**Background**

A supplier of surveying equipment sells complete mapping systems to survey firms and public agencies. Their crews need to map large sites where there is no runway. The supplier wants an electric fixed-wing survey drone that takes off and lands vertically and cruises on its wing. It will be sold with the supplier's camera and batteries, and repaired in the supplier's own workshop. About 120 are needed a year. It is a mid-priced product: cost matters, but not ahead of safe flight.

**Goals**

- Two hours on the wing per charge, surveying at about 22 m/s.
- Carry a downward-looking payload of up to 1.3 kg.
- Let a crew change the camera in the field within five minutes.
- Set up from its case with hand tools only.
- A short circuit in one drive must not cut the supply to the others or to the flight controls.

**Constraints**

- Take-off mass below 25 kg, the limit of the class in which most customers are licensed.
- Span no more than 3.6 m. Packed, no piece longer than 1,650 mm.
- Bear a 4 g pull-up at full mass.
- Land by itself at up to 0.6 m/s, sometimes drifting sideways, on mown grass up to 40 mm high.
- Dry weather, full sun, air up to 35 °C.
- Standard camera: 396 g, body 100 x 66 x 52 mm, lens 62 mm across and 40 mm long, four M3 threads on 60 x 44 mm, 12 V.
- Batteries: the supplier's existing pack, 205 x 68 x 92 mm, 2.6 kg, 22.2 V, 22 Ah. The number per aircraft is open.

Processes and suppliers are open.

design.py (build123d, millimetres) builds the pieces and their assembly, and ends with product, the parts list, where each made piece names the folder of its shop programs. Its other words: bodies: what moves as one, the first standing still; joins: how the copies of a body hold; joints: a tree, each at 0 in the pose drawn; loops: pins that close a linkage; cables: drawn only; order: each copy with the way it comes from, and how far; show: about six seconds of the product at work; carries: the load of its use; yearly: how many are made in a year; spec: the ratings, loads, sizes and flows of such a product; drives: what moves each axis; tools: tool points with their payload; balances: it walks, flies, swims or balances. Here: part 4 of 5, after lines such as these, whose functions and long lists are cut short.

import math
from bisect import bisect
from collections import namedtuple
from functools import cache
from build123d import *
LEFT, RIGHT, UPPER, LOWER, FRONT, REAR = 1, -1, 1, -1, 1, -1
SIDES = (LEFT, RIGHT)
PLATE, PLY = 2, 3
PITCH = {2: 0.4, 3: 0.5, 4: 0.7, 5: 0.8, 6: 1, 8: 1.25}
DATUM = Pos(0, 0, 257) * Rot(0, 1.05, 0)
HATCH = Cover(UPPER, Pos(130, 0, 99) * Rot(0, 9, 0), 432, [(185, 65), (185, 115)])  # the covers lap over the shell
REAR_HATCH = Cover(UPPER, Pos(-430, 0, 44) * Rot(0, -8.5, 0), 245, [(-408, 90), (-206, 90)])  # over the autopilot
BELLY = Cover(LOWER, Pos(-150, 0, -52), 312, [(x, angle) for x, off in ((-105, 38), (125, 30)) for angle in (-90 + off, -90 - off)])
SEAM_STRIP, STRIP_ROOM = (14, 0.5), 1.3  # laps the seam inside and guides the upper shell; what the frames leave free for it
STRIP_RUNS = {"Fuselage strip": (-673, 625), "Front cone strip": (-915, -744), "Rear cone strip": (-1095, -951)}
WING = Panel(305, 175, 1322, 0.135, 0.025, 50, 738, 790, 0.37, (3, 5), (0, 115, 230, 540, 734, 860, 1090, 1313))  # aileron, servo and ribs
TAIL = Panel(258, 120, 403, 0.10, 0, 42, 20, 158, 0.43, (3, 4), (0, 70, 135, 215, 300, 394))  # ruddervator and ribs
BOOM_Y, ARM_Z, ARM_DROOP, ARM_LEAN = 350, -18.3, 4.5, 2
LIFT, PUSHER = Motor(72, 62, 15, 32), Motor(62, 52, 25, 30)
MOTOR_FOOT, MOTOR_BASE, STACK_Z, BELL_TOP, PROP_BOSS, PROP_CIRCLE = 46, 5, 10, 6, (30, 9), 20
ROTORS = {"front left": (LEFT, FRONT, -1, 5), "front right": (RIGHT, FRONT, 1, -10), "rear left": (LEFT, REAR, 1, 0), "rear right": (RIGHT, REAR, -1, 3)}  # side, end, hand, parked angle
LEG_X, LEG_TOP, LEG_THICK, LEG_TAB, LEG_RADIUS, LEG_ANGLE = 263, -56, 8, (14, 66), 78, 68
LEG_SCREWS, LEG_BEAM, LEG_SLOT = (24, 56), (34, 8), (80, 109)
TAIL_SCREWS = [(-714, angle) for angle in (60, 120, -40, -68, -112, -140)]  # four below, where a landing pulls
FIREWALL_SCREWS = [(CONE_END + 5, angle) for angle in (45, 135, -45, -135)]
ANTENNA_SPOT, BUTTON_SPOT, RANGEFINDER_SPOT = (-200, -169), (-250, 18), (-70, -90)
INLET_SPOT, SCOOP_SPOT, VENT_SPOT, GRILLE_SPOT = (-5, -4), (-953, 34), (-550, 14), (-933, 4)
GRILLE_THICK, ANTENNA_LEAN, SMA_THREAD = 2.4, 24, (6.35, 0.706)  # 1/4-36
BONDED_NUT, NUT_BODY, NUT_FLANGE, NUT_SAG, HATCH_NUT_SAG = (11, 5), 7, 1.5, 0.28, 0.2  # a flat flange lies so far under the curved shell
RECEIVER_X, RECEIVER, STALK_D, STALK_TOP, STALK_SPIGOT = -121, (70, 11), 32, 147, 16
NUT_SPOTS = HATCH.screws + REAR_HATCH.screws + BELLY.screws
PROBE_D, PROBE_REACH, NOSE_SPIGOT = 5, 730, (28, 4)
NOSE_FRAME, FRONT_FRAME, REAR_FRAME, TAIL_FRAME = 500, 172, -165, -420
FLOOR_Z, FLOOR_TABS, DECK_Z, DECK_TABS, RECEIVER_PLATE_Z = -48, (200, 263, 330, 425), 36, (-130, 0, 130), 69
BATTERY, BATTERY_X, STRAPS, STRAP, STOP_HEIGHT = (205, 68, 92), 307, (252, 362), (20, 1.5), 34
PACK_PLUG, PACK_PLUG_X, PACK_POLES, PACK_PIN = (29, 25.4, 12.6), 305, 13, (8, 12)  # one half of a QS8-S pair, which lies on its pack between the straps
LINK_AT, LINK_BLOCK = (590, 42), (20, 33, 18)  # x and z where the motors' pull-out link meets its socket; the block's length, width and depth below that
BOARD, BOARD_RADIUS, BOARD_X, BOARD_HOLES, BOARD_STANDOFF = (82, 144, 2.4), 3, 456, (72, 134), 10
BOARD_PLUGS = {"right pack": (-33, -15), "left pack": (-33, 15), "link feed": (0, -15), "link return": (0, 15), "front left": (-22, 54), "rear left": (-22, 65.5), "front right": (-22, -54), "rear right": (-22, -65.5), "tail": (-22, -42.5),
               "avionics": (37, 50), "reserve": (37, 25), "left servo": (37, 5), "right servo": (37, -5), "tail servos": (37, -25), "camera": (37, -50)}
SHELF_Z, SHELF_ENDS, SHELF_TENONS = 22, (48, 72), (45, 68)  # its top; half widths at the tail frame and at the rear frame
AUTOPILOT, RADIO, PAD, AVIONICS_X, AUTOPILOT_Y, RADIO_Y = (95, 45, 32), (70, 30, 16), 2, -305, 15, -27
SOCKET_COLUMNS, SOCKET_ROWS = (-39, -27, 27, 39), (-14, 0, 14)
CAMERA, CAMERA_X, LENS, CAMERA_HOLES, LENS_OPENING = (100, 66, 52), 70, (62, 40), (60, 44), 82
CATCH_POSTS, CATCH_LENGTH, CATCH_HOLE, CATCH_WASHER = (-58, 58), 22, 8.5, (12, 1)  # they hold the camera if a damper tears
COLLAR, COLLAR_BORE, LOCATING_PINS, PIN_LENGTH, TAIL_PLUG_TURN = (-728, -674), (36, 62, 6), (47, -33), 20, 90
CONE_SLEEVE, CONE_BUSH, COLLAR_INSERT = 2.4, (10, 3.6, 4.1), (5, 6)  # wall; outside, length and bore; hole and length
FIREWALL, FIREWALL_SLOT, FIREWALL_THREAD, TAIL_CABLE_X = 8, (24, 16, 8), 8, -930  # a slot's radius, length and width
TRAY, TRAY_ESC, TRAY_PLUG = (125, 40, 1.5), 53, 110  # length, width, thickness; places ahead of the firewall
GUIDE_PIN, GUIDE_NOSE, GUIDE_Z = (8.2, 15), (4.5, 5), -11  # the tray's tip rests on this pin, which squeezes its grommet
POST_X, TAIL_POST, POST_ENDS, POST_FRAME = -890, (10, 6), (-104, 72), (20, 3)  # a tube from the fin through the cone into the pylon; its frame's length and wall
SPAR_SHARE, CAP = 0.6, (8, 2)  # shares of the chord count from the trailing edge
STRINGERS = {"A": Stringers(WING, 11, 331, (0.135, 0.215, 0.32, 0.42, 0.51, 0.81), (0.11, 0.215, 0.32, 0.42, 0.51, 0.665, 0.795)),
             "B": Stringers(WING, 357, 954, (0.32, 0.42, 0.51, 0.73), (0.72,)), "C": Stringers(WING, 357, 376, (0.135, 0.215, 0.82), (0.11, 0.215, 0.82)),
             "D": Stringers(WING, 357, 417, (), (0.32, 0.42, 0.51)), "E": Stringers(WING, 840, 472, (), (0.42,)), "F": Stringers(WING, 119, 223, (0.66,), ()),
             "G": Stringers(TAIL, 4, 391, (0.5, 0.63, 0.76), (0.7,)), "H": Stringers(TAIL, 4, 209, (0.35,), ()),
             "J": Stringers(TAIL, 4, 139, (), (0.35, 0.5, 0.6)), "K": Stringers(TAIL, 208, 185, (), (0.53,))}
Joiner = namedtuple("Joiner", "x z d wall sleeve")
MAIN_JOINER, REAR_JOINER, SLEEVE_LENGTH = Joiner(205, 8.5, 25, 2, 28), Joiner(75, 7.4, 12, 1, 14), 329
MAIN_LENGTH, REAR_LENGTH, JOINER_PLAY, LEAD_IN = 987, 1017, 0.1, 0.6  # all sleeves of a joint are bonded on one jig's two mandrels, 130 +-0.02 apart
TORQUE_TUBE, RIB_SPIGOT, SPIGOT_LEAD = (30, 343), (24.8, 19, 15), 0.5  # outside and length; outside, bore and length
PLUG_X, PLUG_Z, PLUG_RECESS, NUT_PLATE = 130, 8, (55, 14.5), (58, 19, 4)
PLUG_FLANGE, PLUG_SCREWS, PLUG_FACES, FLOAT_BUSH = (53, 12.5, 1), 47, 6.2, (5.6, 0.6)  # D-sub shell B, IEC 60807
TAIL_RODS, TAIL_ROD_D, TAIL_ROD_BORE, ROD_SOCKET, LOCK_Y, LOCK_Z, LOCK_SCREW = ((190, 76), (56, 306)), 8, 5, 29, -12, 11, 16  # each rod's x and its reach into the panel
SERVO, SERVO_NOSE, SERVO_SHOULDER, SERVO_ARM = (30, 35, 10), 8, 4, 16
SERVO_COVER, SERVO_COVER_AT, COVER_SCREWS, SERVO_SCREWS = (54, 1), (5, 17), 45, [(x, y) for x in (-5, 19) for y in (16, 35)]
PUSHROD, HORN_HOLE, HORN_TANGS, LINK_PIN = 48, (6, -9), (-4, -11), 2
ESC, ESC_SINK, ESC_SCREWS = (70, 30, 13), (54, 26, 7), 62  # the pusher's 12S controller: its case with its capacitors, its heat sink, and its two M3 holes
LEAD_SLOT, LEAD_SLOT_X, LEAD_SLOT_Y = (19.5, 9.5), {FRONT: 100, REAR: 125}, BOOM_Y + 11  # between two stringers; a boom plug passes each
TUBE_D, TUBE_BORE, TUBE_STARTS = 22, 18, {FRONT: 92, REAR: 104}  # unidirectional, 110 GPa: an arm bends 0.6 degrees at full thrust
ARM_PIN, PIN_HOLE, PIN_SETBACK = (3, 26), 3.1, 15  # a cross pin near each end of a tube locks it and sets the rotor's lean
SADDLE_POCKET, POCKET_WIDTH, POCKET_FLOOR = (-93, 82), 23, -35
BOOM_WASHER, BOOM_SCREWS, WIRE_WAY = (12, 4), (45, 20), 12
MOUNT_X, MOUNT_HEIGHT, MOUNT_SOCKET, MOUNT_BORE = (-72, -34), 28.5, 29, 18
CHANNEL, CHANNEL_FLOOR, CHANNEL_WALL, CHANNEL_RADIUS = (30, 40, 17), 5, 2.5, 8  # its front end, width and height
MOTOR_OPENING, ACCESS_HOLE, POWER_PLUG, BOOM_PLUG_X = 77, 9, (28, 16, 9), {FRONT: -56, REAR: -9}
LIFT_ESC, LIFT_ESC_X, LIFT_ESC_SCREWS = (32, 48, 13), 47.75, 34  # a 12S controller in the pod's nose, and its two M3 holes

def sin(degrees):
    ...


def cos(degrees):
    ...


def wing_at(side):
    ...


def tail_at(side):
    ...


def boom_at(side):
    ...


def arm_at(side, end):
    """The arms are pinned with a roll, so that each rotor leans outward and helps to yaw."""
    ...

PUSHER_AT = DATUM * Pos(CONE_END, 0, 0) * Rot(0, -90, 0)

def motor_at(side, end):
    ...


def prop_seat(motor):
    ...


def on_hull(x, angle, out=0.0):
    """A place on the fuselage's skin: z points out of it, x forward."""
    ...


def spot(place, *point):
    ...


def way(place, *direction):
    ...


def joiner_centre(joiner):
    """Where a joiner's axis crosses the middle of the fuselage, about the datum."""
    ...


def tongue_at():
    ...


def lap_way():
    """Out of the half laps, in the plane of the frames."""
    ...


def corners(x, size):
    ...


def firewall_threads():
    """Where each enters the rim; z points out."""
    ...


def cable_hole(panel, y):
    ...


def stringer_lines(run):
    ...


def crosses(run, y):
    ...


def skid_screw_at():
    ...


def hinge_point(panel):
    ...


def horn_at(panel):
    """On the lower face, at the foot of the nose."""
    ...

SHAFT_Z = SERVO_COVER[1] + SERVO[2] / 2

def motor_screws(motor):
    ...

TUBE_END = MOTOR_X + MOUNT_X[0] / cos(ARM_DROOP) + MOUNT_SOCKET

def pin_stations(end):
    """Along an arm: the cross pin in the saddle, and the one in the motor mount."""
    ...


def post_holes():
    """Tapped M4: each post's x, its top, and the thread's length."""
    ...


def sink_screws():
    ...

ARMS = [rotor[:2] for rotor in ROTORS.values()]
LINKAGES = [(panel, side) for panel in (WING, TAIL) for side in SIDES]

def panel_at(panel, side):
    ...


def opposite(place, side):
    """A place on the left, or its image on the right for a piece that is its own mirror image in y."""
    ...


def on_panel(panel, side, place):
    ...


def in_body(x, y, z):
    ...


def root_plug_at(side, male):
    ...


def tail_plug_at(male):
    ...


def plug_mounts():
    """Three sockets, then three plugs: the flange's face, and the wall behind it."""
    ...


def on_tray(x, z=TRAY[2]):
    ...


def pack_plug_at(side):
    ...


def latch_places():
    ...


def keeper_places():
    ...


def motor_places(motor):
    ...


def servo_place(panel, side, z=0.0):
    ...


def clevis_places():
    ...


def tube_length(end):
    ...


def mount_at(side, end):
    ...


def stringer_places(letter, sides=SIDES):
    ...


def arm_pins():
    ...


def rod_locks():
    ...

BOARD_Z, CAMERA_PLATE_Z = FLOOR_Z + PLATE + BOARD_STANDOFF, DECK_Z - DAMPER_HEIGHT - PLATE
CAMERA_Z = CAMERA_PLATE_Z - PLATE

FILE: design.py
# ================================================================ The product

def xyz(vector):
    return [round(v, 3) for v in vector]


def copies(name, *numbers):
    return [f"{name}-{n}" for n in numbers]


def every(name, count):
    return copies(name, *range(1, count + 1))


def share(name, number, count):
    """The copies that belong to one of several like units."""
    return copies(name, *range((number - 1) * count + 1, number * count + 1))


def number_of(side):
    return SIDES.index(side) + 1


def sided(side, name):
    return f"{'Left' if side == LEFT else 'Right'} {name}-1"


def both(*names):
    return [f"{hand} {name}" for name in names for hand in ("Left", "Right")]


def kind_of(panel):
    return ("wing", "aileron") if panel is WING else ("tail", "ruddervator")


def rib_names(panel):
    return [f"{kind_of(panel)[0].title()} rib {letter}" for letter, _ in zip("ABCDEFGH", panel.ribs)]


def rotor_parts(number):
    """The fixed and the turning copies of a motor; the fifth is the pusher."""
    motor, n = ("Lift motor", number) if number <= len(ROTORS) else ("Pusher motor", 1)
    return ([f"{motor} {part}-{n}" for part in ("base", "stator", "windings")] + share(f"{motor} outer ring", n, 2),
            [f"{motor} {part}-{n}" for part in ("bell", "magnets", "collar")] + share(f"{motor} inner ring", n, 2))


def propeller_of(number):
    return f"{'Anticlockwise' if list(ROTORS.values())[number - 1][2] == 1 else 'Clockwise'} propeller-{(number + 1) // 2}"


# ---- Pieces
def made_of(material, finish, *names):
    return {name: {"folder": name.lower().replace(" ", "_"), "material": material, "finish": finish} for name in names}


def bought(name, material, finish, grams, **more):
    return {"bought": name, "material": material, "finish": finish, "grams": grams, **more}


def carbon(d, bore, length, order=""):
    return bought(f"carbon fibre tube {d:g} x {bore:g} x {length}{order}", "carbon fibre", "black plastic", round(1.55e-3 * math.pi / 4 * (d * d - bore * bore) * length))


def thread(d, start, end, male=False):
    return {"male": male, "d": d, "pitch": PITCH[d], "from": xyz(start), "to": xyz(end)}


def tapped(d, points, start, end):
    return [thread(d, (x, y, start), (x, y, end)) for x, y in points]


def motor_pieces(motor, title, name, grams):
    seat, (base, stator, windings, magnets, bell) = prop_seat(motor), grams
    on_bell = tapped(3, [(PROP_CIRCLE / 2 * cos(a), PROP_CIRCLE / 2 * sin(a)) for a in range(0, 360, 90)], seat, seat - 9) if motor is LIFT else [thread(8, (0, 0, seat + 30), (0, 0, seat + 12), True)]
    return {f"{title} base": bought(name, "aluminium", BLACK_METAL, base, threads=tapped(4, motor_screws(motor), 0, MOTOR_BASE)),
            f"{title} stator": bought(name, "electrical steel", "steel", stator), f"{title} windings": bought(name, "copper", "copper", windings),
            f"{title} magnets": bought(name, "steel", "steel", magnets), f"{title} bell": bought(name, "aluminium", BLACK_METAL, bell, threads=on_bell),
            f"{title} outer ring": bought(name, "steel", "steel", 5), f"{title} inner ring": bought(name, "steel", "steel", 2), f"{title} collar": bought(name, "steel", "steel", 0.5)}


WHITE, BLACK, BLACK_METAL, LAMINATE = "#e4e7ee plastic", "black plastic", "black paint", "#232426 plastic"
CHAMFERED, CROSS_DRILLED = ", ends chamfered", ", ends chamfered, cross-drilled"
SERVO_NAME = "thin wing servo 10 mm, digital, steel gears, 7.4 V 1.1 N m"
PIECES = {
    **made_of("PC", WHITE, "Fuselage lower", "Fuselage upper", "Hatch", "Rear hatch", "Belly cover", "Cone lower", "Cone upper", "Arm upper", "Arm lower", *both("wing upper", "wing lower", "tail upper", "tail lower")),
    **made_of("ASA", WHITE, "Tail pylon", "Fin", "Tail collar", "Cone sleeve", "Post frame", "Firewall bush", *both("root fairing", "boom fairing", "wing tip", "tail tip")),
    **made_of("resin", WHITE, "Hatch tongue", "Link block", "Cone latch block", *both("inlet", "wing servo frame", "tail servo frame")),
    **made_of("resin", "#3a3d44 plastic", *both("vent", "grille", "scoop")),
    **made_of("phenolic laminate", LAMINATE, "Nose frame", "Front frame", "Rear frame", "Tail frame", "Longeron", "Rear longeron", "Battery floor", "Battery stop", "Payload deck", "Receiver plate",
              "Avionics shelf", "Camera plate", "Camera tray", "Fuselage bulkhead", "Cone bulkhead", "Front cone frame", "Rear cone frame", "Skid", "Servo cover", "Horn", "Spar web", "Wing rib A"),
    **made_of("plywood", "birch", *rib_names(WING)[1:], *rib_names(TAIL), "Wing hinge spar", "Tail hinge spar", "Wing latch block"),
    **made_of("spruce", "spruce", *[f"Stringer {letter}" for letter in STRINGERS]),
    **made_of("cedar", "#e4e7ee paint", *both("aileron", "ruddervator")),
    **made_of("aluminium 6061-T6", "aluminium", "Bonded nut", "Nut plate", *both("boom rib", "saddle"), "Motor mount", "Heat sink", "Nose bush", "Cone bush", "Guide pin", "Firewall"),
    **made_of("aluminium 5052-H32", "aluminium", "Controller tray"),
    **made_of("aluminium 6061-T6", BLACK_METAL, "Receiver stalk", "Boom washer"),
    **made_of("aluminium 7075-T6", "#e4e7ee paint", *both("leg")), **made_of("aluminium 7075-T6", "aluminium", "Leg beam"),
    **made_of("FR4", "green plastic", "Power board"),
    **motor_pieces(LIFT, "Lift motor", "brushless outrunner motor 6215, 170 rpm/V, 44.4 V 1700 W", (35, 115, 70, 55, 45)),
    **motor_pieces(PUSHER, "Pusher motor", "brushless outrunner motor 5225, 180 rpm/V, 44.4 V 2000 W", (40, 140, 85, 75, 65)),
    "Clockwise propeller": bought("carbon propeller 23 x 7.9, clockwise", "carbon fibre", "#2c3a5c plastic", 48),
    "Anticlockwise propeller": bought("carbon propeller 23 x 7.9, anticlockwise", "carbon fibre", "#2c3a5c plastic", 48),
    "Pusher propeller": bought("lacquered beech pusher propeller 18 x 11, anticlockwise", "beech", "black paint", 92),
    "Propeller plate": bought("propeller cover plate 28 x 2, 4 holes on 20", "aluminium", BLACK_METAL, 3),
    "Pusher washer": bought("propeller washer 8 x 28 x 2", "aluminium", "aluminium", 3),
    "Speed controller": bought("brushless speed controller 12S 50.4 V 80 A with heat sink, capacitors and current limit", "aluminium", BLACK_METAL, 65, threads=tapped(3, [(end * ESC_SCREWS / 2, 0) for end in SIDES], 0, ESC[2])),
    "Lift controller": bought("brushless speed controller 12S 50.4 V 60 A, potted, with capacitors and current limit", "aluminium", BLACK_METAL, 40,
                              threads=tapped(3, [(0, side * LIFT_ESC_SCREWS / 2) for side in SIDES], 0, LIFT_ESC[2])),
    **{name: bought("power and signal plug pair, 2 poles 60 A and 2 signals", "PA6", BLACK, 12) for name in ("Boom plug", "Pusher plug")},
    **{name: bought("anti-spark plug pair QS8-S, 110 A", "PA6", BLACK, 18) for name in ("Pack socket", "Pack plug")},
    **{name: bought("anti-spark plug pair QS8-S, 110 A, plug bridged as a link", "PA6", finish, 18) for name, finish in (("Link socket", BLACK), ("Motor link", "#c0281e plastic"))},
    "Guide grommet": bought("rubber grommet for a 12 mm hole, 12 x 8, 3 mm panel", "rubber", "black rubber", 1.03, flexible=True),
    "Servo case": bought(SERVO_NAME, "aluminium", "#8c1c1c paint", 25, threads=tapped(2, SERVO_SCREWS, -SERVO[2] / 2, SERVO[2] / 2)),
    "Servo output": bought(SERVO_NAME, "steel", "blackened steel", 3),
    "Pushrod": {"bought": f"ROD M2x{PUSHROD - 18}"},
    "Clevis": bought("steel clevis M2", "steel", "blackened steel", 1.2, threads=[thread(2, (16, 0, 0), (8, 0, 0))]),
    "Clevis pin": {"bought": "ISO2338 2x6"}, "Clevis nut": {"bought": "ISO4032 M2"},
    "Aileron hinge": bought("aramid hinge tape 15 mm", "fabric", "#d9c27a plastic", 3, flexible=True),
    "Ruddervator hinge": bought("aramid hinge tape 15 mm wide", "fabric", "#d9c27a plastic", 2, flexible=True),
    "Main joiner": carbon(MAIN_JOINER.d, MAIN_JOINER.d - 2 * MAIN_JOINER.wall, MAIN_LENGTH, CHAMFERED), "Main sleeve": carbon(MAIN_JOINER.sleeve, MAIN_JOINER.d + JOINER_PLAY, SLEEVE_LENGTH),
    "Rear joiner": carbon(REAR_JOINER.d, REAR_JOINER.d - 2 * REAR_JOINER.wall, REAR_LENGTH, CHAMFERED), "Rear sleeve": carbon(REAR_JOINER.sleeve, REAR_JOINER.d + JOINER_PLAY, SLEEVE_LENGTH),
    "Torque tube": carbon(TORQUE_TUBE[0], MAIN_JOINER.d + JOINER_PLAY, TORQUE_TUBE[1], ", wound at 45 degrees"), "Tail post": carbon(*TAIL_POST, POST_ENDS[1] - POST_ENDS[0], CHAMFERED),
    "Front arm tube": carbon(TUBE_D, TUBE_BORE, tube_length(FRONT), CROSS_DRILLED), "Rear arm tube": carbon(TUBE_D, TUBE_BORE, tube_length(REAR), CROSS_DRILLED),
    **{f"{end} tail rod": carbon(TAIL_ROD_D, TAIL_ROD_BORE, ROD_SOCKET + reach, CROSS_DRILLED) for end, (_, reach) in zip(("Front", "Rear"), TAIL_RODS)},
    "Spar cap": bought(f"pultruded carbon fibre strip {CAP[0]} x {CAP[1]}", "carbon fibre", BLACK, 32),
    **{name: bought(f"polycarbonate strip {SEAM_STRIP[0]} x {SEAM_STRIP[1]} x {end - start}", "PC", WHITE, round(1.2e-3 * math.prod(SEAM_STRIP) * (end - start), 1), flexible=True) for name, (start, end) in STRIP_RUNS.items()},
    **{f"{hand} nose tape": bought(f"glass fabric tape 25 mm, for the {hand.lower()} wing", "fabric", "#d8dcd0 plastic", 12, flexible=True) for hand in ("Left", "Right")},
    "Battery pack": bought("lithium polymer battery pack 6S 22.2 V 22 Ah with protection and thermistor, on 8 AWG leads", "PVC", "#2b4f8f plastic", 2600),
    "Battery strap": bought("hook and loop battery strap 20 mm", "webbing", BLACK, 12, flexible=True),
    "Autopilot": bought("autopilot module on its carrier, 5 V 3 W", "ABS", "#e06a10 plastic", 75),
    **{name: bought("self-adhesive damping foam 2 mm", "foam", "grey plastic", grams) for name, grams in (("Autopilot pad", 2), ("Plug pad", 1.5))},
    "Radio": bought("telemetry and control radio 2.4 GHz, 5 V 4 W", "aluminium", BLACK_METAL, 45),
    "Satellite receiver": bought("GNSS receiver with compass, 5 V 0.5 W", "ABS", BLACK, 50),
    "Airspeed sensor": bought("differential pressure airspeed sensor 5 V", "ABS", BLACK, 5),
    "Pitot probe": bought("pitot-static probe 5 x 110", "aluminium", "aluminium", 6),
    "Rangefinder": bought("laser rangefinder 8 m, 5 V 0.4 W", "ABS", BLACK, 6),
    "Antenna": bought("rod antenna 2.4 GHz on an SMA bulkhead", "ABS", BLACK, 22, threads=[{"male": True, "d": SMA_THREAD[0], "pitch": SMA_THREAD[1], "from": [0, 0, -9], "to": [0, 0, 0]}]),
    "Arming button": bought("lit push button 7 mm, 5 V", "ABS", "#c0281e plastic", 3, threads=[{"male": True, "d": 7, "pitch": 0.75, "from": [0, 0, -7], "to": [0, 0, 0]}]),
    "Antenna nut": bought("SMA bulkhead nut 1/4-36", "brass", "brass", 0.4, threads=[{"male": False, "d": SMA_THREAD[0], "pitch": SMA_THREAD[1], "from": [0, 0, 0], "to": [0, 0, 2]}]),
    "Button nut": bought("panel nut M7 x 0.75", "brass", "nickel", 1, threads=[{"male": False, "d": 7, "pitch": 0.75, "from": [0, 0, 0], "to": [0, 0, 2]}]),
    "Camera": bought("survey camera APS-C 24 MP with 35 mm lens, 12 V 6 W", "aluminium", BLACK_METAL, 396, threads=tapped(3, corners(0, CAMERA_HOLES), 0, -7)),
    "Damper": bought("silicone damping ball 15 x 16", "silicone", "#3b6fd0 rubber", 2),
    "Plug": bought("D-sub 9W4 plug, 4 x 70 A, with float bushes", "steel", "nickel", 18), "Socket": bought("D-sub 9W4 socket, 4 x 70 A, with float bushes", "steel", "nickel", 20),
    "Wing latch": bought("draw latch 44 x 12 with safety catch, bail settable by 1.5", "stainless steel", "blackened steel", 8),
    "Tail latch": bought("draw latch 44 x 12 with safety catch, long bail settable by 1.5", "stainless steel", "blackened steel", 9),
    "Keeper": bought("latch keeper 23 x 12", "stainless steel", "blackened steel", 2.5),
    "Board standoff": bought(f"hexagon standoff M3 x {BOARD_STANDOFF}", "aluminium", "aluminium", 0.6, threads=tapped(3, [(0, 0)], 0, BOARD_STANDOFF)),
    "Catch post": bought(f"hexagon standoff M3 x {CATCH_LENGTH}", "aluminium", "aluminium", 1.2, threads=tapped(3, [(0, 0)], 0, CATCH_LENGTH)),
    "Catch washer": bought(f"washer 3.2 x {CATCH_WASHER[0]} x {CATCH_WASHER[1]}", "stainless steel", "stainless steel", 0.8),
    # Every screw in a metal thread has a locking patch or takes thread locker, which the standards' names leave out
    "Thumb screw": bought("knurled thumb screw DIN 653 M3 x 8", "stainless steel", "stainless steel", 2.5, threads=[thread(3, (0, 0, -8), (0, 0, 0), True)]),
    **{name: {"bought": "ISO7380 M3x6"} for name in ("Belly screw", "Camera screw", "Upper standoff screw", "Lower standoff screw")},
    **{name: {"bought": "TAPPING 2.2x6.5"} for name in ("Latch screw", "Keeper screw", "Cover screw")},
    **{name: {"bought": "ISO7380 M3x8"} for name in ("Tray screw", "Controller screw", "Heat sink screw", "Guide pin screw", "Firewall screw")},
    "Rear hatch screw": {"bought": "ISO7380 M3x6", "finish": "stainless steel"}, "Plug screw": {"bought": "ISO7380 M3x12"}, "Skid screw": {"bought": "TAPPING 2.2x9.5"},
    "Motor screw": {"bought": "ISO4762 M4x10"}, "Pusher screw": {"bought": "ISO4762 M4x12"}, "Long pusher screw": {"bought": "ISO4762 M4x14"},
    "Cone screw": {"bought": "ISO10642 M4x10", "finish": "stainless steel"}, "Collar insert": {"bought": f"INSERT M4x{COLLAR_INSERT[1]}"},
    **{f"{end} boom screw": {"bought": f"ISO7380 M4x{length}", "finish": "blackened steel"} for end, length in zip(("Front", "Rear"), BOOM_SCREWS)},
    "Leg screw": {"bought": "ISO10642 M5x16"}, "Propeller screw": {"bought": "ISO7380 M3x20"}, "Servo screw": {"bought": "ISO7045 M2x6"}, "Rod lock screw": {"bought": f"ISO7380 M3x{LOCK_SCREW}"},
    "Pusher nut": {"bought": "ISO7040 M8"}, "Insert": {"bought": "INSERT M3x4"}, "Locating pin": {"bought": f"ISO2338 3x{PIN_LENGTH}"}, "Arm pin": {"bought": f"ISO2338 {ARM_PIN[0]}x{ARM_PIN[1]}", "finish": "stainless steel"},
}
PIECES["Bonded nut"]["threads"] = tapped(3, [(0, 0)], 0, -BONDED_NUT[1])
PIECES["Nut plate"]["threads"] = tapped(3, [(end * PLUG_SCREWS / 2, 0) for end in SIDES], NUT_PLATE[2], 0)
PIECES["Motor mount"]["threads"] = tapped(3, sink_screws(), 0, CHANNEL_FLOOR)
PIECES["Guide pin"]["threads"] = tapped(3, [(0, 0)], 0, GUIDE_PIN[1])
PIECES["Firewall"]["threads"] = [thread(3, place.position, spot(place, 0, 0, -FIREWALL_THREAD)) for place in firewall_threads()]
for hand in SIDES:
    PIECES[sided(hand, "leg")[:-2]]["threads"] = tapped(5, [(0, hand * y) for y in LEG_SCREWS], 0, -LEG_THICK)
    PIECES[sided(hand, "saddle")[:-2]]["threads"] = [thread(4, (x, 0, top), (x, 0, top - length)) for x, top, length in post_holes()]


# ---- Joins
# Shells are bonded with an acrylic adhesive that fuses PC: over lap strips in the fuselage, the cone and the wing's nose,
#   and edge to edge on the arms' fairings and the tail panels, whose tubes carry the load
# "glue" under the pusher's plug, each pack's own socket, the autopilot, radio and sensors is adhesive tape, which peels off for a change
# "press" on the inserts is heat-setting of their knurl; a clevis pin is fast in one leaf, and the other springs over it
# "tie" is a hook-and-loop strap drawn tight over the packs, from one longeron to the other
COLLAR_INSERTS, PYLON_INSERTS, CAMERA_NUTS = every("Collar insert", 6), every("Insert", 4), copies("Bonded nut", 9, 10)
CONE_RINGS = ["Cone sleeve-1", "Front cone frame-1", "Post frame-1", "Rear cone frame-1"]


def joined(how, first, *others):
    return [[first, other, how] for other in others]


def stringers_of(panel, side):
    """Each stringer of a panel: its copy, run, face and place."""
    return [(copy, run, face, place) for letter, run in STRINGERS.items() if run.panel is panel
            for copy, (face, _), place in zip(share(f"Stringer {letter}", number_of(side), len(stringer_lines(run))), stringer_lines(run), stringer_places(letter, [side]))]


def fuselage_joins():
    frames, decks, strips = ["Nose frame-1", "Front frame-1", "Rear frame-1"], ["Battery floor-1", "Payload deck-1", "Receiver plate-1", *every("Battery stop", 2)], every("Fuselage strip", 2)
    return [*joined("glue", "Fuselage lower-1", "Fuselage upper-1", *strips, *frames, "Tail frame-1", "Tail collar-1", "Nose bush-1", *share("Bonded nut", 2, 4), "Left inlet-1", "Right inlet-1"),
            *joined("glue", "Fuselage upper-1", *strips, *frames[1:], "Tail frame-1", "Tail collar-1", "Nose bush-1", *every("Bonded nut", 4), "Left vent-1", "Right vent-1"),
            *[join for longeron in every("Longeron", 2) for join in joined("glue", longeron, *frames, *decks, "Leg beam-1", "Main sleeve-1", "Rear sleeve-1")],
            *[join for rail in every("Rear longeron", 2) for join in joined("glue", rail, "Fuselage upper-1", "Rear frame-1", "Tail frame-1")],
            *[join for n in (1, 2) for join in joined("glue", f"Plug pad-{n}", f"Battery pack-{n}", f"Pack socket-{n}")],
            *[join for side in SIDES for join in joined("glue", sided(side, "root fairing"), "Fuselage upper-1", "Main sleeve-1", "Rear sleeve-1", f"Nut plate-{number_of(side)}")],
            *joined("glue", "Battery floor-1", "Leg beam-1"), *joined("glue", "Hatch-1", "Hatch tongue-1"), *joined("glue", "Link block-1", "Fuselage upper-1", "Link socket-1"), *joined("glue", "Nose bush-1", "Pitot probe-1"),
            *joined("glue", "Receiver stalk-1", "Receiver plate-1", "Satellite receiver-1"), *joined("glue", "Nose frame-1", "Airspeed sensor-1"), *joined("glue", "Belly cover-1", "Rangefinder-1"),
            *joined("glue", "Avionics shelf-1", "Rear frame-1", "Tail frame-1", "Autopilot pad-1", "Radio-1"), *joined("glue", "Autopilot pad-1", "Autopilot-1"),
            *[join for damper in every("Damper", 4) for join in joined("snap", damper, "Payload deck-1", "Camera plate-1")], *joined("glue", "Camera plate-1", *CAMERA_NUTS),
            *[join for strap in every("Battery strap", 2) for join in joined("tie", strap, *every("Battery pack", 2), *every("Longeron", 2))],
            *joined("glue", "Fuselage bulkhead-1", "Tail collar-1", "Nut plate-3"), *joined("press", "Tail collar-1", *COLLAR_INSERTS)]


def tail_joins():
    inside = ["Cone bulkhead-1", *CONE_RINGS, *every("Front cone strip", 2), *every("Rear cone strip", 2)]
    return [*joined("glue", "Cone lower-1", "Cone upper-1", *inside, "Cone latch block-1", "Fin-1"),
            *joined("glue", "Cone upper-1", *inside, "Tail pylon-1", "Left grille-1", "Right grille-1", "Left scoop-1", "Right scoop-1"), *joined("glue", "Tail post-1", "Post frame-1", "Fin-1", "Tail pylon-1"),
            *joined("glue", "Cone bulkhead-1", "Nut plate-6", "Cone sleeve-1", *every("Locating pin", 2)), *joined("glue", "Controller tray-1", "Pusher plug-1"),
            *[join for n, (_, angle) in enumerate(TAIL_SCREWS, 1) for join in joined("glue", f"Cone bush-{n}", "Cone sleeve-1", "Cone upper-1" if angle > 0 else "Cone lower-1")],
            *joined("snap", "Guide grommet-1", "Rear cone frame-1"), *joined("glue", "Firewall-1", "Firewall bush-1"), *joined("press", "Tail pylon-1", *PYLON_INSERTS)]


def panel_joins(number, panel, side):
    (kind, flap), n = kind_of(panel), number_of(side)
    upper, lower, spar, tape = sided(side, f"{kind} upper"), sided(side, f"{kind} lower"), f"{kind.title()} hinge spar-{n}", f"{flap.title()} hinge-{n}"
    ribs = [f"{name}-{n}" for name in rib_names(panel)]
    joins = [*joined("glue", upper, lower, *ribs, spar, sided(side, f"{kind} tip")), *joined("glue", lower, *ribs, spar, sided(side, f"{kind} tip"), sided(side, f"{kind} servo frame")),
             *joined("glue", tape, spar, sided(side, flap)), *joined("glue", sided(side, flap), f"Horn-{number}"),
             *[[clevis, pin, "press"] for clevis, pin in zip(share("Clevis", number, 2), share("Clevis pin", number, 2))]]
    for stringer, run, face, _ in stringers_of(panel, side):
        joins += joined("glue", stringer, upper if face == UPPER else lower, *[rib for rib, y in zip(ribs, panel.ribs) if crosses(run, y + PLY / 2)])
    if panel is TAIL:
        return joins + [[f"{end} tail rod-{n}", rib, "glue"] for end, (_, reach) in zip(("Front", "Rear"), TAIL_RODS) for rib, y in zip(ribs, TAIL.ribs) if y < reach]
    caps, boom_rib, lap = share("Spar cap", n, 2), sided(side, "boom rib"), sided(side, "nose tape")
    return [*joins, *joined("glue", f"Spar web-{n}", *ribs[:-1], *caps, boom_rib), *joined("glue", upper, caps[0], boom_rib, lap, f"Wing latch block-{n}"), *joined("glue", lower, caps[1], boom_rib, lap),
            *joined("glue", f"Torque tube-{n}", *ribs[:3], boom_rib), *joined("glue", f"Rear sleeve-{n + 1}", *ribs[:3]), *joined("glue", ribs[0], f"Nut plate-{3 + n}")]


def arm_joins(number, side, end):
    tube, sockets = f"{'Front' if end == FRONT else 'Rear'} arm tube-{number_of(side)}", [sided(side, "saddle"), f"Motor mount-{number}"]
    return [*joined("glue", tube, *sockets, f"Arm upper-{number}", f"Arm lower-{number}"), *joined("glue", f"Arm upper-{number}", f"Arm lower-{number}"),
            *[[pin, piece, "glue"] for pin, piece in zip(share("Arm pin", number, 2), sockets)], [f"Boom plug-{number}", sockets[0], "rests"]]


JOINS = [*fuselage_joins(), *tail_joins(),
         *[join for number, linkage in enumerate(LINKAGES, 1) for join in panel_joins(number, *linkage)],
         *[join for number, arm in enumerate(ARMS, 1) for join in arm_joins(number, *arm)],
         *[[sided(side, "saddle"), sided(side, "boom fairing"), "glue"] for side in SIDES]]

# ---- Axes. Diagonal rotors turn the same way; each servo works its surface through a four-bar
BODIES, JOINTS, LOOPS, DRIVES = {"airframe": ["Fuselage lower-1"]}, [], [], []


def hinge(name, on, at, axis, **more):
    JOINTS.append({"name": name, "type": "hinge", "on": on, "moves": name, "at": xyz(at), "axis": [round(v, 6) for v in axis], **more})


def drive(joint, fixed, moving, rated, peak, speed):
    DRIVES.append({"joint": joint, "by": [fixed, moving], "rated": rated, "peak": peak, "speed": speed, "brake": False})


for k, (label, rotor) in enumerate(ROTORS.items(), 1):
    BODIES[f"{label} rotor"] = [*rotor_parts(k)[1], propeller_of(k), f"Propeller plate-{k}", *share("Propeller screw", k, 4)]
    hinge(f"{label} rotor", "airframe", motor_at(*rotor[:2]).position, way(motor_at(*rotor[:2]), 0, 0, -1))
    drive(f"{label} rotor", f"Lift motor stator-{k}", f"Lift motor magnets-{k}", 1.4, 2.4, 5800 * 6)
BODIES["pusher"] = [*rotor_parts(5)[1], "Pusher propeller-1", "Pusher washer-1", "Pusher nut-1"]
hinge("pusher", "airframe", PUSHER_AT.position, way(PUSHER_AT, 0, 0, -1))
drive("pusher", "Pusher motor stator-1", "Pusher motor magnets-1", 1.2, 2.2, 7500 * 6)

SURFACES = []
for k, (surface, hand) in enumerate(LINKAGES, 1):
    frame, flap_name = panel_at(surface, hand), kind_of(surface)[1]
    label, span_way, (travel, throw) = sided(hand, flap_name)[:-2].lower(), way(frame, 0, 1, 0), (20, 32) if surface is WING else (25, 29)
    horn_end, arm_end = (place.position for place in clevis_places()[2 * k - 2:2 * k])
    BODIES |= {label: [sided(hand, flap_name), f"Horn-{k}"], f"{label} servo": [f"Servo output-{k}"], f"{label} pushrod": [f"Pushrod-{k}", *share("Clevis", k, 2), *share("Clevis nut", k, 2), *share("Clevis pin", k, 2)]}
    hinge(f"{label} servo", "airframe", servo_place(surface, hand, SHAFT_Z).position, span_way, range=[-throw, throw])
    hinge(f"{label} pushrod", f"{label} servo", arm_end, span_way)
    hinge(label, "airframe", spot(frame, hinge_point(surface).X, hand * surface.servo_y, hinge_point(surface).Z), span_way, range=[-travel, travel], flexes=f"{flap_name.title()} hinge-{number_of(hand)}")
    LOOPS.append({"between": [f"{label} pushrod", label], "at": xyz(horn_end), "axis": [round(v, 6) for v in span_way]})
    drive(f"{label} servo", f"Servo case-{k}", f"Servo output-{k}", 0.5, 1.1, 400)
    SURFACES.append(f"{label} servo")


# ---- Order of assembly
def put(names, place, direction, travel):
    return {"put": [names] if isinstance(names, str) else names, "from": [round(v, 6) for v in way(place, *direction).normalized()], "travel": travel}


def group(name, first, *steps):
    return {"group": name, "steps": [{"put": [first]}, *steps]}


def each(names, places, travel, direction=(0, 0, 1)):
    return [put(name, place, direction, travel) for name, place in zip(names, places)]


UP, DOWN, AHEAD, ASTERN, PORT, STARBOARD = (0, 0, 1), (0, 0, -1), (1, 0, 0), (-1, 0, 0), (0, 1, 0), (0, -1, 0)


def on_skin(*spots):
    return [DATUM * on_hull(*at) for at in spots]


def on_both_sides(at):
    return [DATUM * opposite(on_hull(*at), side) for side in SIDES]


def plug_steps(number):
    """The nut plate is bonded behind the wall; the plug goes on from the open side."""
    place, name = plug_mounts()[number - 1][0], (every("Socket", 3) + every("Plug", 3))[number - 1]
    return [put(f"Nut plate-{number}", place, DOWN, 10), put(name, place, UP, 20), put(share("Plug screw", number, 2), place, UP, 20)]


def strip_steps(*names):
    return [put([f"{name}-{number_of(side)}" for name in names], DATUM, (0, -side, 0), 10) for side in SIDES]


def through_rear_opening(name, y):
    """Down between the rear longerons, aside under them, and onto the shelf."""
    return {"put": [name], "path": [xyz(way(DATUM, *move)) for move in ((0, 0, RADIO[2] + 0.5), (0, -0.6 * y, 0), (0, 0, 100))]}


def fuselage_steps():
    return [
        group("camera plate", "Camera plate-1", put(CAMERA_NUTS + every("Damper", 4), DATUM, UP, 20)),
        group("deck", "Payload deck-1", put(every("Catch post", 2), DATUM, DOWN, 20), put(copies("Upper standoff screw", 5, 6), DATUM, UP, 20), put("@camera plate", DATUM, DOWN, 20),
              put(every("Catch washer", 2), DATUM, DOWN, 20), put(copies("Lower standoff screw", 5, 6), DATUM, DOWN, 20)),
        group("crutch", "Longeron-1", put(["Battery floor-1", "@deck", "Receiver plate-1"], DATUM, STARBOARD, 20), put(["Leg beam-1", *every("Battery stop", 2)], DATUM, STARBOARD, 170),
              put("Longeron-2", DATUM, STARBOARD, 20), put(["Nose frame-1", "Front frame-1", "Rear frame-1"], DATUM, UP, 190), put("Avionics shelf-1", DATUM, ASTERN, 20), put("Tail frame-1", DATUM, ASTERN, 20),
              *[put(f"Rear longeron-{n}", DATUM, (0, side * lap_way().Y, lap_way().Z), 20) for n, side in enumerate(SIDES, 1)],
              put("Airspeed sensor-1", DATUM, AHEAD, 20), put(every("Board standoff", 4), DATUM, UP, 20), put(every("Lower standoff screw", 4), DATUM, DOWN, 20),
              put("Power board-1", DATUM, UP, 70), put(every("Upper standoff screw", 4), DATUM, UP, 20), {"put": every("Battery strap", 2), "in_place": "threaded"}),
        group("fuselage bulkhead", "Fuselage bulkhead-1", *plug_steps(3)),
        group("collar", "Tail collar-1", *each(COLLAR_INSERTS, on_skin(*TAIL_SCREWS), 10), put("@fuselage bulkhead", DATUM, ASTERN, 20)),
        group("link seat", "Link block-1", put("Link socket-1", DATUM, DOWN, 40)),
        group("upper shell", "Fuselage upper-1", put("@link seat", DATUM, DOWN, 40), *each(every("Bonded nut", 4), on_skin(*NUT_SPOTS), 10, DOWN), *each(["Left vent-1", "Right vent-1"], on_both_sides(VENT_SPOT), 10),
              *each(["Arming button-1"], on_skin(BUTTON_SPOT), 25), *each(["Button nut-1"], on_skin(BUTTON_SPOT), 20, DOWN)),
        *[group(f"root {side}", sided(side, "root fairing"), *plug_steps(number_of(side))) for side in SIDES],
        group("payload", "Camera-1", put("Camera tray-1", DATUM, UP, 20), put(every("Camera screw", 4), DATUM, UP, 20)),
        group("belly", "Belly cover-1", *each(["Rangefinder-1"], on_skin(RANGEFINDER_SPOT), 20, DOWN)),
        group("hatch", "Hatch-1", put("Hatch tongue-1", DATUM * tongue_at(), DOWN, 20)),
        {"put": ["Fuselage lower-1"]}, *each(share("Bonded nut", 2, 4), on_skin(*BELLY.screws), 10, DOWN), *strip_steps("Fuselage strip"),
        *each(["Antenna-1"], on_skin(ANTENNA_SPOT), 20), *each(["Antenna nut-1"], on_skin(ANTENNA_SPOT), 15, DOWN), put(["@crutch", "@collar"], DATUM, UP, 120),
        put("@upper shell", DATUM, UP, 170), put(["Main sleeve-1", "Rear sleeve-1"], Location(), PORT, 340), *[put(f"@root {side}", Location(), (0, side, 0), 90) for side in SIDES],
        *each(["Left inlet-1", "Right inlet-1"], on_both_sides(INLET_SPOT), 15), put("Nose bush-1", DATUM, AHEAD, 20), put("Pitot probe-1", DATUM, AHEAD, 50), put("Receiver stalk-1", DATUM, UP, 80), put("Satellite receiver-1", DATUM, UP, 20),
        *[put(sided(side, "leg"), DATUM, (0, side, 0), 130) for side in SIDES], put(every("Leg screw", 4), DATUM, UP, 30),
        through_rear_opening("Radio-1", RADIO_Y), through_rear_opening("Autopilot pad-1", AUTOPILOT_Y), through_rear_opening("Autopilot-1", AUTOPILOT_Y),
        put("Rear hatch-1", DATUM, UP, 60), *each(every("Rear hatch screw", 2), on_skin(*REAR_HATCH.screws), 15),
        put("@payload", DATUM, DOWN, 120), put(every("Tray screw", 2), DATUM, DOWN, 110),
        put("@belly", DATUM, DOWN, 50), *each(every("Belly screw", 4), on_skin(*BELLY.screws), 15)]

def panel_steps(number, panel, side):
    (kind, flap), n, at, out, inward = kind_of(panel), number_of(side), panel_at(panel, side), (0, side, 0), (0, -side, 0)
    ribs, spar, servo, upper = [f"{name}-{n}" for name in rib_names(panel)], f"{kind.title()} hinge spar-{n}", servo_place(panel, side), sided(side, f"{kind} upper")
    linings = [put(sided(side, "nose tape"), at, UP, 20)] * (panel is WING)
    before = [group(f"lower skin {number}", sided(side, f"{kind} lower"), put(sided(side, f"{kind} servo frame"), servo, UP, 20), *linings),
              group(f"surface {number}", sided(side, flap), put(f"Horn-{number}", on_panel(panel, side, horn_at(panel)), DOWN, 15), put(f"{flap.title()} hinge-{n}", at, AHEAD, 15)),
              group(f"servo {number}", f"Servo cover-{number}", put([f"Servo case-{number}", f"Servo output-{number}"], servo, UP, 25), put(share("Servo screw", number, 4), servo, DOWN, 15)),
              group(f"link {number}", f"Pushrod-{number}", *[step for name in ("Clevis nut", "Clevis") for step in each(share(name, number, 2), clevis_places()[2 * number - 2:], 15, ASTERN)])]
    if panel is WING:
        before += [group(f"upper skin {number}", upper, put(f"Wing latch block-{n}", at, DOWN, 20))]
        frame = [f"Spar web-{n}", put([*ribs[1:-1], sided(side, "boom rib")], at, UP, 50), put(f"Spar cap-{2 * n - 1}", at, UP, 15), put(f"Spar cap-{2 * n}", at, DOWN, 15), put(ribs[0], at, inward, 15), put(ribs[-1], at, out, 15),
                 put([f"Torque tube-{n}", f"Rear sleeve-{n + 1}"], Location(), inward, 350), *plug_steps(3 + n)]
        upper = f"@upper skin {number}"
    else:
        frame = [f"Rear tail rod-{n}", *[put(rib, at, out, 420) for rib in ribs[:-1]], put(f"Front tail rod-{n}", at, inward, 90)]
        frame += [put(spar, at, ASTERN, 20), put(ribs[-1], at, out, 20)]
    frame += [put(stringer, place, DOWN, 12) for stringer, _, _, place in stringers_of(panel, side)]
    closing = [put(spar, at, ASTERN, 20)] * (panel is WING) + [put(f"@lower skin {number}", at, DOWN, 50), put(upper, at, UP, 50), put(sided(side, f"{kind} tip"), at, out, 20), put(f"@surface {number}", at, ASTERN, 60),
               put(f"@servo {number}", servo, DOWN, 30), put(share("Cover screw", number, 4), servo, DOWN, 15), put(f"@link {number}", at, DOWN, 20), put(share("Clevis pin", number, 2), at, out, 10)]
    return [*before, group(f"panel {number}", *frame, *closing)]


def controller_steps(number, arm):
    return group(f"controller {number}", f"Heat sink-{number}", put(f"Lift controller-{number}", mount_at(*arm), UP, 20), put(share("Controller screw", number, 2), mount_at(*arm), DOWN, 25))


def boom_steps(side):
    n, steps = number_of(side), []
    for number, (_, end) in [(k, arm) for k, arm in enumerate(ARMS, 1) if arm[0] == side]:
        arm, mount = arm_at(side, end), mount_at(side, end)
        steps += [put(f"{'Front' if end == FRONT else 'Rear'} arm tube-{n}", arm, AHEAD, 100), put(f"Motor mount-{number}", arm, AHEAD, 40), *each(share("Arm pin", number, 2), arm_pins()[2 * number - 2:], 35),
                  put(f"Arm upper-{number}", arm, UP, 40), put(f"Arm lower-{number}", arm, DOWN, 40), put(f"@controller {number}", mount, DOWN, 40), put(share("Heat sink screw", number, 2), mount, DOWN, 30),
                  put(sum(rotor_parts(number), []), mount, DOWN, 30), put(share("Motor screw", number, 4), mount, UP, 50)]
    return group(f"boom {n}", sided(side, "saddle"), put(sided(side, "boom fairing"), boom_at(side), AHEAD, 330), *steps, put(copies("Boom plug", n, n + 2), boom_at(side), UP, 40))


def tail_steps():
    return [
        group("bulkhead", "Cone bulkhead-1", *plug_steps(6), put(every("Locating pin", 2), DATUM, AHEAD, 20)),
        group("pusher drive", "Firewall-1", put(sum(rotor_parts(5), []), DATUM, ASTERN, 20), put(every("Pusher screw", 2), DATUM, AHEAD, 20),
              put(["Firewall bush-1", "Controller tray-1"], DATUM, AHEAD, 20), put(every("Long pusher screw", 2), DATUM, AHEAD, 20), put("Guide pin-1", DATUM, AHEAD, 20), put("Guide pin screw-1", DATUM, ASTERN, 15),
              put("Speed controller-1", DATUM, UP, 20), put(share("Controller screw", 5, 2), DATUM, DOWN, 15), put("Pusher plug-1", DATUM, UP, 20)),
        group("tray rest", "Rear cone frame-1", put("Guide grommet-1", DATUM, AHEAD, 15)),
        group("fin", "Fin-1", put("Skid-1", Location(), DOWN, 25), put("Skid screw-1", skid_screw_at(), UP, 15)),
        group("pylon", "Tail pylon-1", *each(PYLON_INSERTS, rod_locks(), 20)),
        group("tail", "Cone lower-1", *strip_steps("Front cone strip", "Rear cone strip"), put(["@bulkhead", "Cone latch block-1", *CONE_RINGS[1:-1], "@tray rest"], DATUM, UP, 60),
              put("Cone sleeve-1", DATUM, AHEAD, 50), put("Cone upper-1", DATUM, UP, 70), *each(every("Cone bush", 6), on_skin(*TAIL_SCREWS), 10),
              put("@pusher drive", DATUM, ASTERN, 155), *each(every("Firewall screw", 4), on_skin(*FIREWALL_SCREWS), 15),
              *each(["Left grille-1", "Right grille-1"], on_both_sides(GRILLE_SPOT), 10), *each(["Left scoop-1", "Right scoop-1"], on_both_sides(SCOOP_SPOT), 10),
              put("Tail post-1", DATUM, DOWN, 120), put("@fin", DATUM, DOWN, 80), put("@pylon", DATUM, UP, 45),
              *[put(f"@panel {2 + number_of(side)}", tail_at(side), (0, side, 0), 40) for side in SIDES], *each(every("Rod lock screw", 4), rod_locks(), 25))]


ORDER = [*[step for number, linkage in enumerate(LINKAGES, 1) for step in panel_steps(number, *linkage)], *[controller_steps(*arm) for arm in enumerate(ARMS, 1)], *map(boom_steps, SIDES), *tail_steps(), *fuselage_steps(),
         put("@tail", DATUM, ASTERN, 50), *each(every("Cone screw", 6), on_skin(*TAIL_SCREWS), 15), put(["Main joiner-1", "Rear joiner-1"], Location(), PORT, 700),
         *[put(f"@panel {number_of(side)}", Location(), (0, side, 0), 360) for side in SIDES],
         *[step for k, (latch, keeper, name) in enumerate(zip(latch_places(), keeper_places(), [*every("Wing latch", 2), "Tail latch-1"]), 1)
           for step in (put(f"Keeper-{k}", keeper, UP, 15), put(share("Keeper screw", k, 2), keeper, UP, 15), put(name, latch, UP, 15), put(share("Latch screw", k, 2), latch, UP, 15))],
         *[step for n, side in enumerate(SIDES, 1) for step in (put(f"@boom {n}", boom_at(side), DOWN, 40), put(share("Boom washer", n, 2), boom_at(side), UP, 15),
                                                                put([f"Front boom screw-{n}", f"Rear boom screw-{n}"], boom_at(side), UP, 60))],
         put(every("Battery pack", 2), DATUM, UP, 210), put(every("Plug pad", 2), DATUM, UP, 110), *[put([f"Pack socket-{n}", f"Pack plug-{n}"], DATUM, UP, 110) for n in (1, 2)],
         put("@hatch", DATUM, (-cos(50), 0, sin(50)), 120), *each(every("Thumb screw", 2), on_skin(*HATCH.screws), 15),
         *[step for k, at in enumerate(motor_places(LIFT), 1) for step in (put(propeller_of(k), at, UP, 20), put(f"Propeller plate-{k}", at, UP, 15), put(share("Propeller screw", k, 4), at, UP, 30))],
         *each(["Pusher propeller-1", "Pusher washer-1", "Pusher nut-1"], [PUSHER_AT] * 3, 40), put("Motor link-1", DATUM, UP, 40)]


# ---- Cables
X, Y, Z = Vector(1, 0, 0), Vector(0, 1, 0), Vector(0, 0, 1)
POLES = 10.5  # from a D-sub's middle to that of each pair of power poles


def route(place, *points):
    return [spot(place, *point) for point in points]


def cable(d, colour, *points):
    """A lead that runs smoothly through the points."""
    legs = [b - a for a, b in zip(points, points[1:])]
    return {"d": d, "finish": f"{colour} rubber", "through": [["airframe", xyz(point), xyz((a + b).normalized())] for point, a, b in zip(points, legs[:1] + legs, legs + legs[-1:])]}


def pair(d, shift, *points):
    """Plus and minus, side by side; shift is the way from their middle to the plus lead, or one way for each point."""
    shifts = shift if isinstance(shift, list) else [shift] * len(points)
    return [cable(d, colour, *[point + Vector(way) * (sign * (d / 2 + 0.2)) for point, way in zip(points, shifts)]) for colour, sign in (("red", 1), ("black", -1))]


def phases(*points):
    """Three leads side by side; each point comes with the way across them."""
    return [cable(3.5, "black", *[point + across * offset for point, across in points]) for offset in (-3.6, 0, 3.6)]


def feed(*stops):
    """A controller's supply pair, and its signal lead in the groove between them; each point comes with the way across the pair."""
    points, ways = zip(*stops)
    runs = [after - before for before, after in zip(points[:1] + points, points[1:] + points[-1:])]
    return [*pair(4.5, list(ways), *points), cable(1.5, "grey", *[point + run.cross(across).normalized() * 2 for point, run, across in zip(points, runs, ways)])]


def servo_lead(*points):
    """Three cores in a triangle."""
    return [cable(1.2, colour, *[point + Vector(shift) for point in points]) for colour, shift in (("red", (0.8, -0.8, 0)), ("black", (0, 0.8, -0.8)), ("white", (-0.8, 0, 0.8)))]


def from_board(plug, rise=18):
    x, y = BOARD_PLUGS[plug]
    return route(DATUM, *[(BOARD_X + x, y, BOARD_Z + BOARD[2] + z) for z in (0, rise)])


def from_autopilot(column, row, rise=14):
    """Up out of one of its twelve sockets; columns count from the rear, rows from the right."""
    return route(DATUM, *[(AVIONICS_X + SOCKET_COLUMNS[column], AUTOPILOT_Y + SOCKET_ROWS[row], SHELF_Z + PAD + 11 + z) for z in (0, rise)])


def beside_packs(side, y, z, start=385):
    """From the board's bay over a longeron, and aft between it and the skin."""
    return route(DATUM, (start, side * y, max(z, 20)), (300, side * (y + 4), z), (FRONT_FRAME, side * (y + 4), z))


def through_ribs(panel, side, stations, shift=0.0, rise=0.0):
    return route(panel_at(panel, side), *[(cable_hole(panel, y)[0] + shift, side * (y + PLY / 2), cable_hole(panel, y)[1] + rise) for y in stations])


def to_servo(panel, side):
    return route(servo_place(panel, side), (15, -side * 10, SHAFT_Z + 2), (16, side * SERVO_SHOULDER, SHAFT_Z + 2))


def behind(plug, x=0.0, reach=10):
    return route(plug, (x, 0, -10), (x, 0, -10 - reach))


def root_cables(side):
    """To one wing's socket: a feed for each of its motors, the servo's supply, and the signals."""
    hand, socket, hole = "left" if side == LEFT else "right", root_plug_at(side, False), joiner_centre(Joiner(PLUG_X, PLUG_Z, 0, 0, 0))
    outward = lambda x, z, pole: [*route(DATUM, (hole.X + x, side * 100, hole.Z + z)), *behind(socket, -side * pole)[::-1]]
    leads = []
    for end, name, y, x in ((FRONT, "front", 54, 432), (REAR, "rear", 67, 428)):
        run = [*from_board(f"{name} {hand}", 30), *route(DATUM, (x, side * (y + 9), 31 + 8 * end)), *beside_packs(side, 94, 32 + 6 * end), *route(DATUM, (20, side * 90, 31 + 6 * end), (hole.X + 14 + 6 * end, side * 86, 50 + 4 * end))]
        leads += pair(4.5, [X, X, X, Z, Z, Z, Z, Z, Z, Z, Z], *run, *outward(2.6 * end, 0, end * POLES))
    leads += [cable(3, "grey", *from_board(f"{hand} servo", 40), *route(DATUM, (470, side * 44, 24), (440, side * 82, 20)), *beside_packs(side, 100, 12), *route(DATUM, (20, side * 94, 14), (hole.X, side * 86, 40)), *outward(0, -7, 2))]
    return leads + [cable(3.5, "grey", *from_autopilot(3, 1 + side), *route(DATUM, (REAR_FRAME, side * 30, 47), (-100, side * 40, 45), (-60, side * 62, hole.Z)), *outward(-4, 7, -2))]


def pack_cables(side):
    """From the pack's rear end over its top to its socket; from the plug in a bow, which gives it room to be pulled, down to the board's pads."""
    place, apart, (length, _, height), half = pack_plug_at(side), Y * (PACK_POLES / 6.8), PACK_PLUG, BATTERY[0] / 2
    rear, front = BATTERY_X - half - PACK_PLUG_X, BATTERY_X + half - PACK_PLUG_X
    loop = route(place, *[(rear - 21 * sin(turn), 0, -13 - 21 * cos(turn)) for turn in range(0, 210, 30)], (rear + 15, 0, 8), (-length, 0, height / 2))
    bow = route(place, (length, 0, height / 2), (length + 25, 0, 8), (front - 18, -side * 5, 16), (front + 10, -side * 13, 9), (front + 21, -side * 19, -18))
    return pair(6.4, apart, *loop) + pair(6.4, apart, *bow, *from_board("left pack" if side == LEFT else "right pack", 20)[::-1])


def fuselage_cables():
    leads = [*root_cables(LEFT), *root_cables(RIGHT), *pack_cables(LEFT), *pack_cables(RIGHT)]
    for side, plug in zip(SIDES, ("link return", "link feed")):  # through the nose frame's window, and up past the probe's hoses
        (x, z), y = LINK_AT, PACK_POLES / 2
        leads += [cable(6.4, "red", *from_board(plug, 5), *route(DATUM, (462, side * 15, -15), (475, side * 15, -10), (x - 20, side * 15, -10), (x - 6, side * 12, -4),
                                                                 (x, side * (y + 1), z - PACK_PLUG[0] - 3), (x, side * y, z - PACK_PLUG[0])))]
    socket = tail_plug_at(False)
    aft = lambda y, z, pole: [*route(DATUM, (-10, y - 50, z), (-80, -76, z), (-130, y - 18, z), (REAR_FRAME, y, z), (TAIL_FRAME, y / 5, z), (COLLAR[1], 0, COLLAR_BORE[2] - pole)), behind(socket, pole)[0]]
    leads += pair(4.5, [X, X, X, X + Z / 3, *[Z] * 10], *from_board("tail", 34), *route(DATUM, (442, -58, 21), (432, -82, 22), (385, -98, 0)), *beside_packs(RIGHT, 100, -2)[1:], *aft(-40, -2, POLES))
    leads += [cable(3, "grey", *from_board("tail servos", 40), *route(DATUM, (476, -62, 20), (440, -90, 14)), *beside_packs(RIGHT, 106, 6), *aft(-44, 8, 2))]
    leads += [cable(3.5, "grey", *from_autopilot(0, 1), *route(DATUM, (-375, 12, 48), (TAIL_FRAME, 6, 36), (COLLAR[1], 0, COLLAR_BORE[2] + 4)), behind(socket, -2)[0])]
    for plug, y, z, column in (("avionics", 85, -4, 1), ("reserve", 85, -10, 0)):
        run = route(DATUM, (-10, y + 2, z), (-80, 76, z), (-130, 56, z + 8), (REAR_FRAME, 44, z + 16), (-205, 42, z + 28), (-245, 46 + z, 50), (-305, 48 + z / 2 + 3, 58))
        leads += [cable(3, "grey", *from_board(plug, 36), *route(DATUM, (466 + z, 70, 28), (430, 88, z + 12), (385, y + 4, z)), *beside_packs(LEFT, y + 1, z)[1:], *run, *from_autopilot(column, 2)[::-1])]
    leads += [cable(3, "grey", *from_board("camera", 36), *route(DATUM, (484, -72, 21), (450, -90, 2), (385, -89, -12)), *beside_packs(RIGHT, 86, -12)[1:], *route(DATUM, (96, -88, -12), (72, -72, -12), (70, -CAMERA[1] / 2, -12)))]
    leads += [cable(2, "grey", *from_autopilot(2, 0, 20), *route(DATUM, (REAR_FRAME, -10, 50), (-95, -6, 44), (-45, 0, 14), (CAMERA_X - CAMERA[0] / 2, 2, -4)))]
    leads += [cable(2, "grey", *from_autopilot(2, 1, 20), *route(DATUM, (REAR_FRAME, 12, 50), (-100, 10, 44), (-40, 6, -10), (-30, 2, -62)), spot(DATUM * on_hull(*RANGEFINDER_SPOT), 17.5, 0, -8))]
    leads += [cable(2, "grey", *from_autopilot(2, 2, 20), *route(DATUM, (REAR_FRAME, 22, 52), (-100, 24, 44), (-50, 44, 16), (20, 72, 6), (70, 88, 3)), *beside_packs(LEFT, 86, 3)[:0:-1], *route(DATUM, (385, 84, 20), (470, 40, 44), (500, 8, 42), (NOSE_FRAME + 8, 0, 27)))]
    leads += [cable(3, "black", *from_autopilot(3, 1), *route(DATUM, (REAR_FRAME, 2, 46), (RECEIVER_X - 7, 0, 52), (RECEIVER_X, 0, RECEIVER_PLATE_Z), (RECEIVER_X, 0, STALK_TOP)))]
    leads += [cable(2, "grey", *from_autopilot(1, 0), *route(DATUM, (AVIONICS_X - 27, -13, 56), (AVIONICS_X - 27, RADIO_Y, 48), (AVIONICS_X - 27, RADIO_Y, SHELF_Z + RADIO[2])))]
    leads += [cable(2, "grey", *from_autopilot(1, 1, 20), *route(DATUM, (-305, 22, 66), (-270, 38, 56)), *route(DATUM * on_hull(*BUTTON_SPOT), (0, 0, -26), (0, 0, -16)))]
    leads += [cable(2, "black", *route(DATUM, (AVIONICS_X + RADIO[0] / 2, RADIO_Y, SHELF_Z + 8), (-235, -30, 28), (-212, -40, 2)), *route(DATUM * on_hull(*ANTENNA_SPOT), (0, 0, -24), (0, 0, -9)))]
    return leads + [cable(3, "white", *route(DATUM, (PROBE_REACH - 110, side * 1.6, 0), (590, side * 3, 1), (540, side * 4, 16), (NOSE_FRAME + PLATE + 11, side * 4, 18))) for side in SIDES]  # total and static pressure


def lift_cables(side, end):
    """From the root plug round a loop of 140 in the wing, which lets the boom down for its plugs; from the boom plug along the trough, and under the cross pins to the controller."""
    wing, boom, arm, mount, root = wing_at(side), boom_at(side), arm_at(side, end), mount_at(side, end), root_plug_at(side, True)
    in_wing = lambda x, y, z, across=Z: (spot(wing, x, side * y, z), across)
    in_boom = lambda x, y, z, across=Y * side: (spot(boom, x, side * y, z), across)
    slot, plug, low, half = LEAD_SLOT_X[end], BOOM_PLUG_X[end], POCKET_FLOOR + POWER_PLUG[2] / 2, POWER_PLUG[0] / 2
    middle = sum(LEAD_SLOT_X.values()) / 2
    loop = [(point, Z) for point in (*behind(root, -side * end * POLES), *through_ribs(WING, side, WING.ribs[1:3], -end * 3.2))]
    loop += [in_wing(middle - end * across, y, 6) for across, y in ((5, BOOM_Y), (5, 405), (10, 421), (19, 425), (29, 420), (32, 405))]
    loop += [in_wing(middle - end * 22, 387, 6, (Z + X).normalized()), in_wing(slot, 372, 4.5, X), in_wing(slot, LEAD_SLOT_Y + 1, -3, X), in_wing(slot, LEAD_SLOT_Y - 2, -9.5, X)]
    if end == FRONT:
        loop += [in_boom(-81, 3, -15.5, X), in_boom(-82, -4, -21.5, (X - Y * side).normalized()), in_boom(-78, -5, -28.5, -Y * side), in_boom(plug - half, -3, low, -Y * side)]
        trough = [in_boom(plug + half, -3, low), in_boom(-24, -5.8, -23.4), in_boom(4, -5.8, -23.2), in_boom(26, -8.3, -26, Z), in_boom(44, -6, -26, (Z + Y * side).normalized()), in_boom(62, -3, -26)]
    else:
        loop += [in_boom(-52, 4.5, -15, (X - Y * side).normalized()), in_boom(-40, 4, -17, -Y * side), in_boom(-5, 4, -16.5, -Y * side)]
        loop += [in_boom(10 + 7.5 * sin(turn), 4, -24 + 7.5 * cos(turn), -Y * side) for turn in range(0, 225, 45)] + [in_boom(plug + half, 3, low, -Y * side)]
        trough = [in_boom(plug - half, 3, low), in_boom(-40, 5.8, -23.4), in_boom(-68, 5.8, -23.2), in_boom(-82, 5, -26)]
    first, last = pin_stations(end)
    inside = [*route(arm, (TUBE_STARTS[end] - 9, 0, 0), (TUBE_STARTS[end], 0, -0.5), *[(x, 0, -4.8) for x in (first, first + 15, last - 15, last)], (TUBE_END, 0, -0.5)),
              *route(mount, (MOUNT_X[1], 0, 13.6), (-18, 0, 19), (0, 0, 21), (16, 0, 11), (LIFT_ESC_X - LIFT_ESC[0] / 2, 0, 7))]
    along, up = way(mount, 1, 0, 0), way(mount, 0, 0, 1)
    to_motor = [(spot(mount, *point), across) for point, across in (((LIFT_ESC_X - 7, LIFT_ESC[1] / 2, 6.5), along), ((LIFT_ESC_X - 11, 31, 6), (along + up).normalized()), ((24, 34, 5), up),
                                                                    ((10, 33, 2), (up - along).normalized()), ((2, 29, -2), -along), ((0, MOTOR_FOOT / 2, -2.6), -along))]
    return feed(*loop) + feed(*trough, *[(point, Y * side) for point in inside]) + phases(*to_motor)


def wing_cables(side):
    between = route(wing_at(side), *[(sum(LEAD_SLOT_X.values()) / 2, side * y, 6) for y in (BOOM_Y, 430)])
    servo = servo_lead(*behind(root_plug_at(side, True)), *through_ribs(WING, side, WING.ribs[1:3], 0, 7), *between, *through_ribs(WING, side, WING.ribs[3:5]), *to_servo(WING, side))
    return [*lift_cables(side, FRONT), *lift_cables(side, REAR), *servo]


def tail_cables():
    plug, rim = tail_plug_at(True), MOTOR_FOOT / 2 + 1.9
    loop = route(DATUM, (-790, 0, 26), (-850, 0, 26), (-864, 0, 13), (-850, 0, 0), (-790, 0, 0), (-777, 0, -12), (-790, 0, -23), (-850, 4, -21))  # slack, to draw the drive out
    past_post = route(DATUM, (POST_X + 12, 12.5, -5), (POST_X - 12, 12.5, -3))
    ends = route(on_tray(0), *[(x, 0, 4) for x in (TRAY_PLUG + POWER_PLUG[0] / 2, TRAY_PLUG - POWER_PLUG[0] / 2, TRAY_ESC + ESC[0] / 2)])
    leads = pair(4.5, [Z, Z, *[Y] * len(loop), Z, Z, Y], *behind(plug, -POLES), *loop, *past_post, ends[0]) + pair(4.5, Y, *ends[1:])
    beside = lambda points, across=Y: [point + across * 6.2 for point in points]
    leads += [cable(1.5, "grey", *behind(plug, 2), *beside(loop), *beside(past_post, Z), *beside(ends[:1])), cable(1.5, "grey", *beside(ends[1:]))]
    leads += phases(*[(point, Y) for point in route(on_tray(0, TRAY[2] / 2), (TRAY_ESC - ESC[0] / 2, 0, 9), (10, 0, 18), (2, 0, rim - 1), (-FIREWALL - 3, 0, rim))])
    for side in SIDES:
        rise = route(DATUM, (-790, side * 10, 17), (POST_X + 12, side * 11.5, 14), (POST_X - 12, side * 11.5, 15), (TAIL_CABLE_X + 6, side * 3, 29), (TAIL_CABLE_X, side * 2, 43))
        leads += servo_lead(*behind(plug), *rise, spot(tail_at(side), cable_hole(TAIL, 0)[0] + 4, -side * 22, -3), *through_ribs(TAIL, side, TAIL.ribs[:3]), *to_servo(TAIL, side))
    return leads


CABLES = [*fuselage_cables(), *wing_cables(LEFT), *wing_cables(RIGHT), *tail_cables()]

SPIN = {f"{label} rotor": rotor[2] * 360 for label, rotor in ROTORS.items()}
product = {
    "name": "Fixed-wing VTOL survey drone", "yearly": 120, "balances": True,
    "pieces": PIECES, "bodies": BODIES, "joins": JOINS, "joints": JOINTS, "loops": LOOPS, "drives": DRIVES, "order": ORDER,
    "tools": [{"on": "Camera plate-1", "at": xyz(in_body(CAMERA_X, 0, CAMERA_Z - CAMERA[2]).position), "payload_kg": 1.3}],
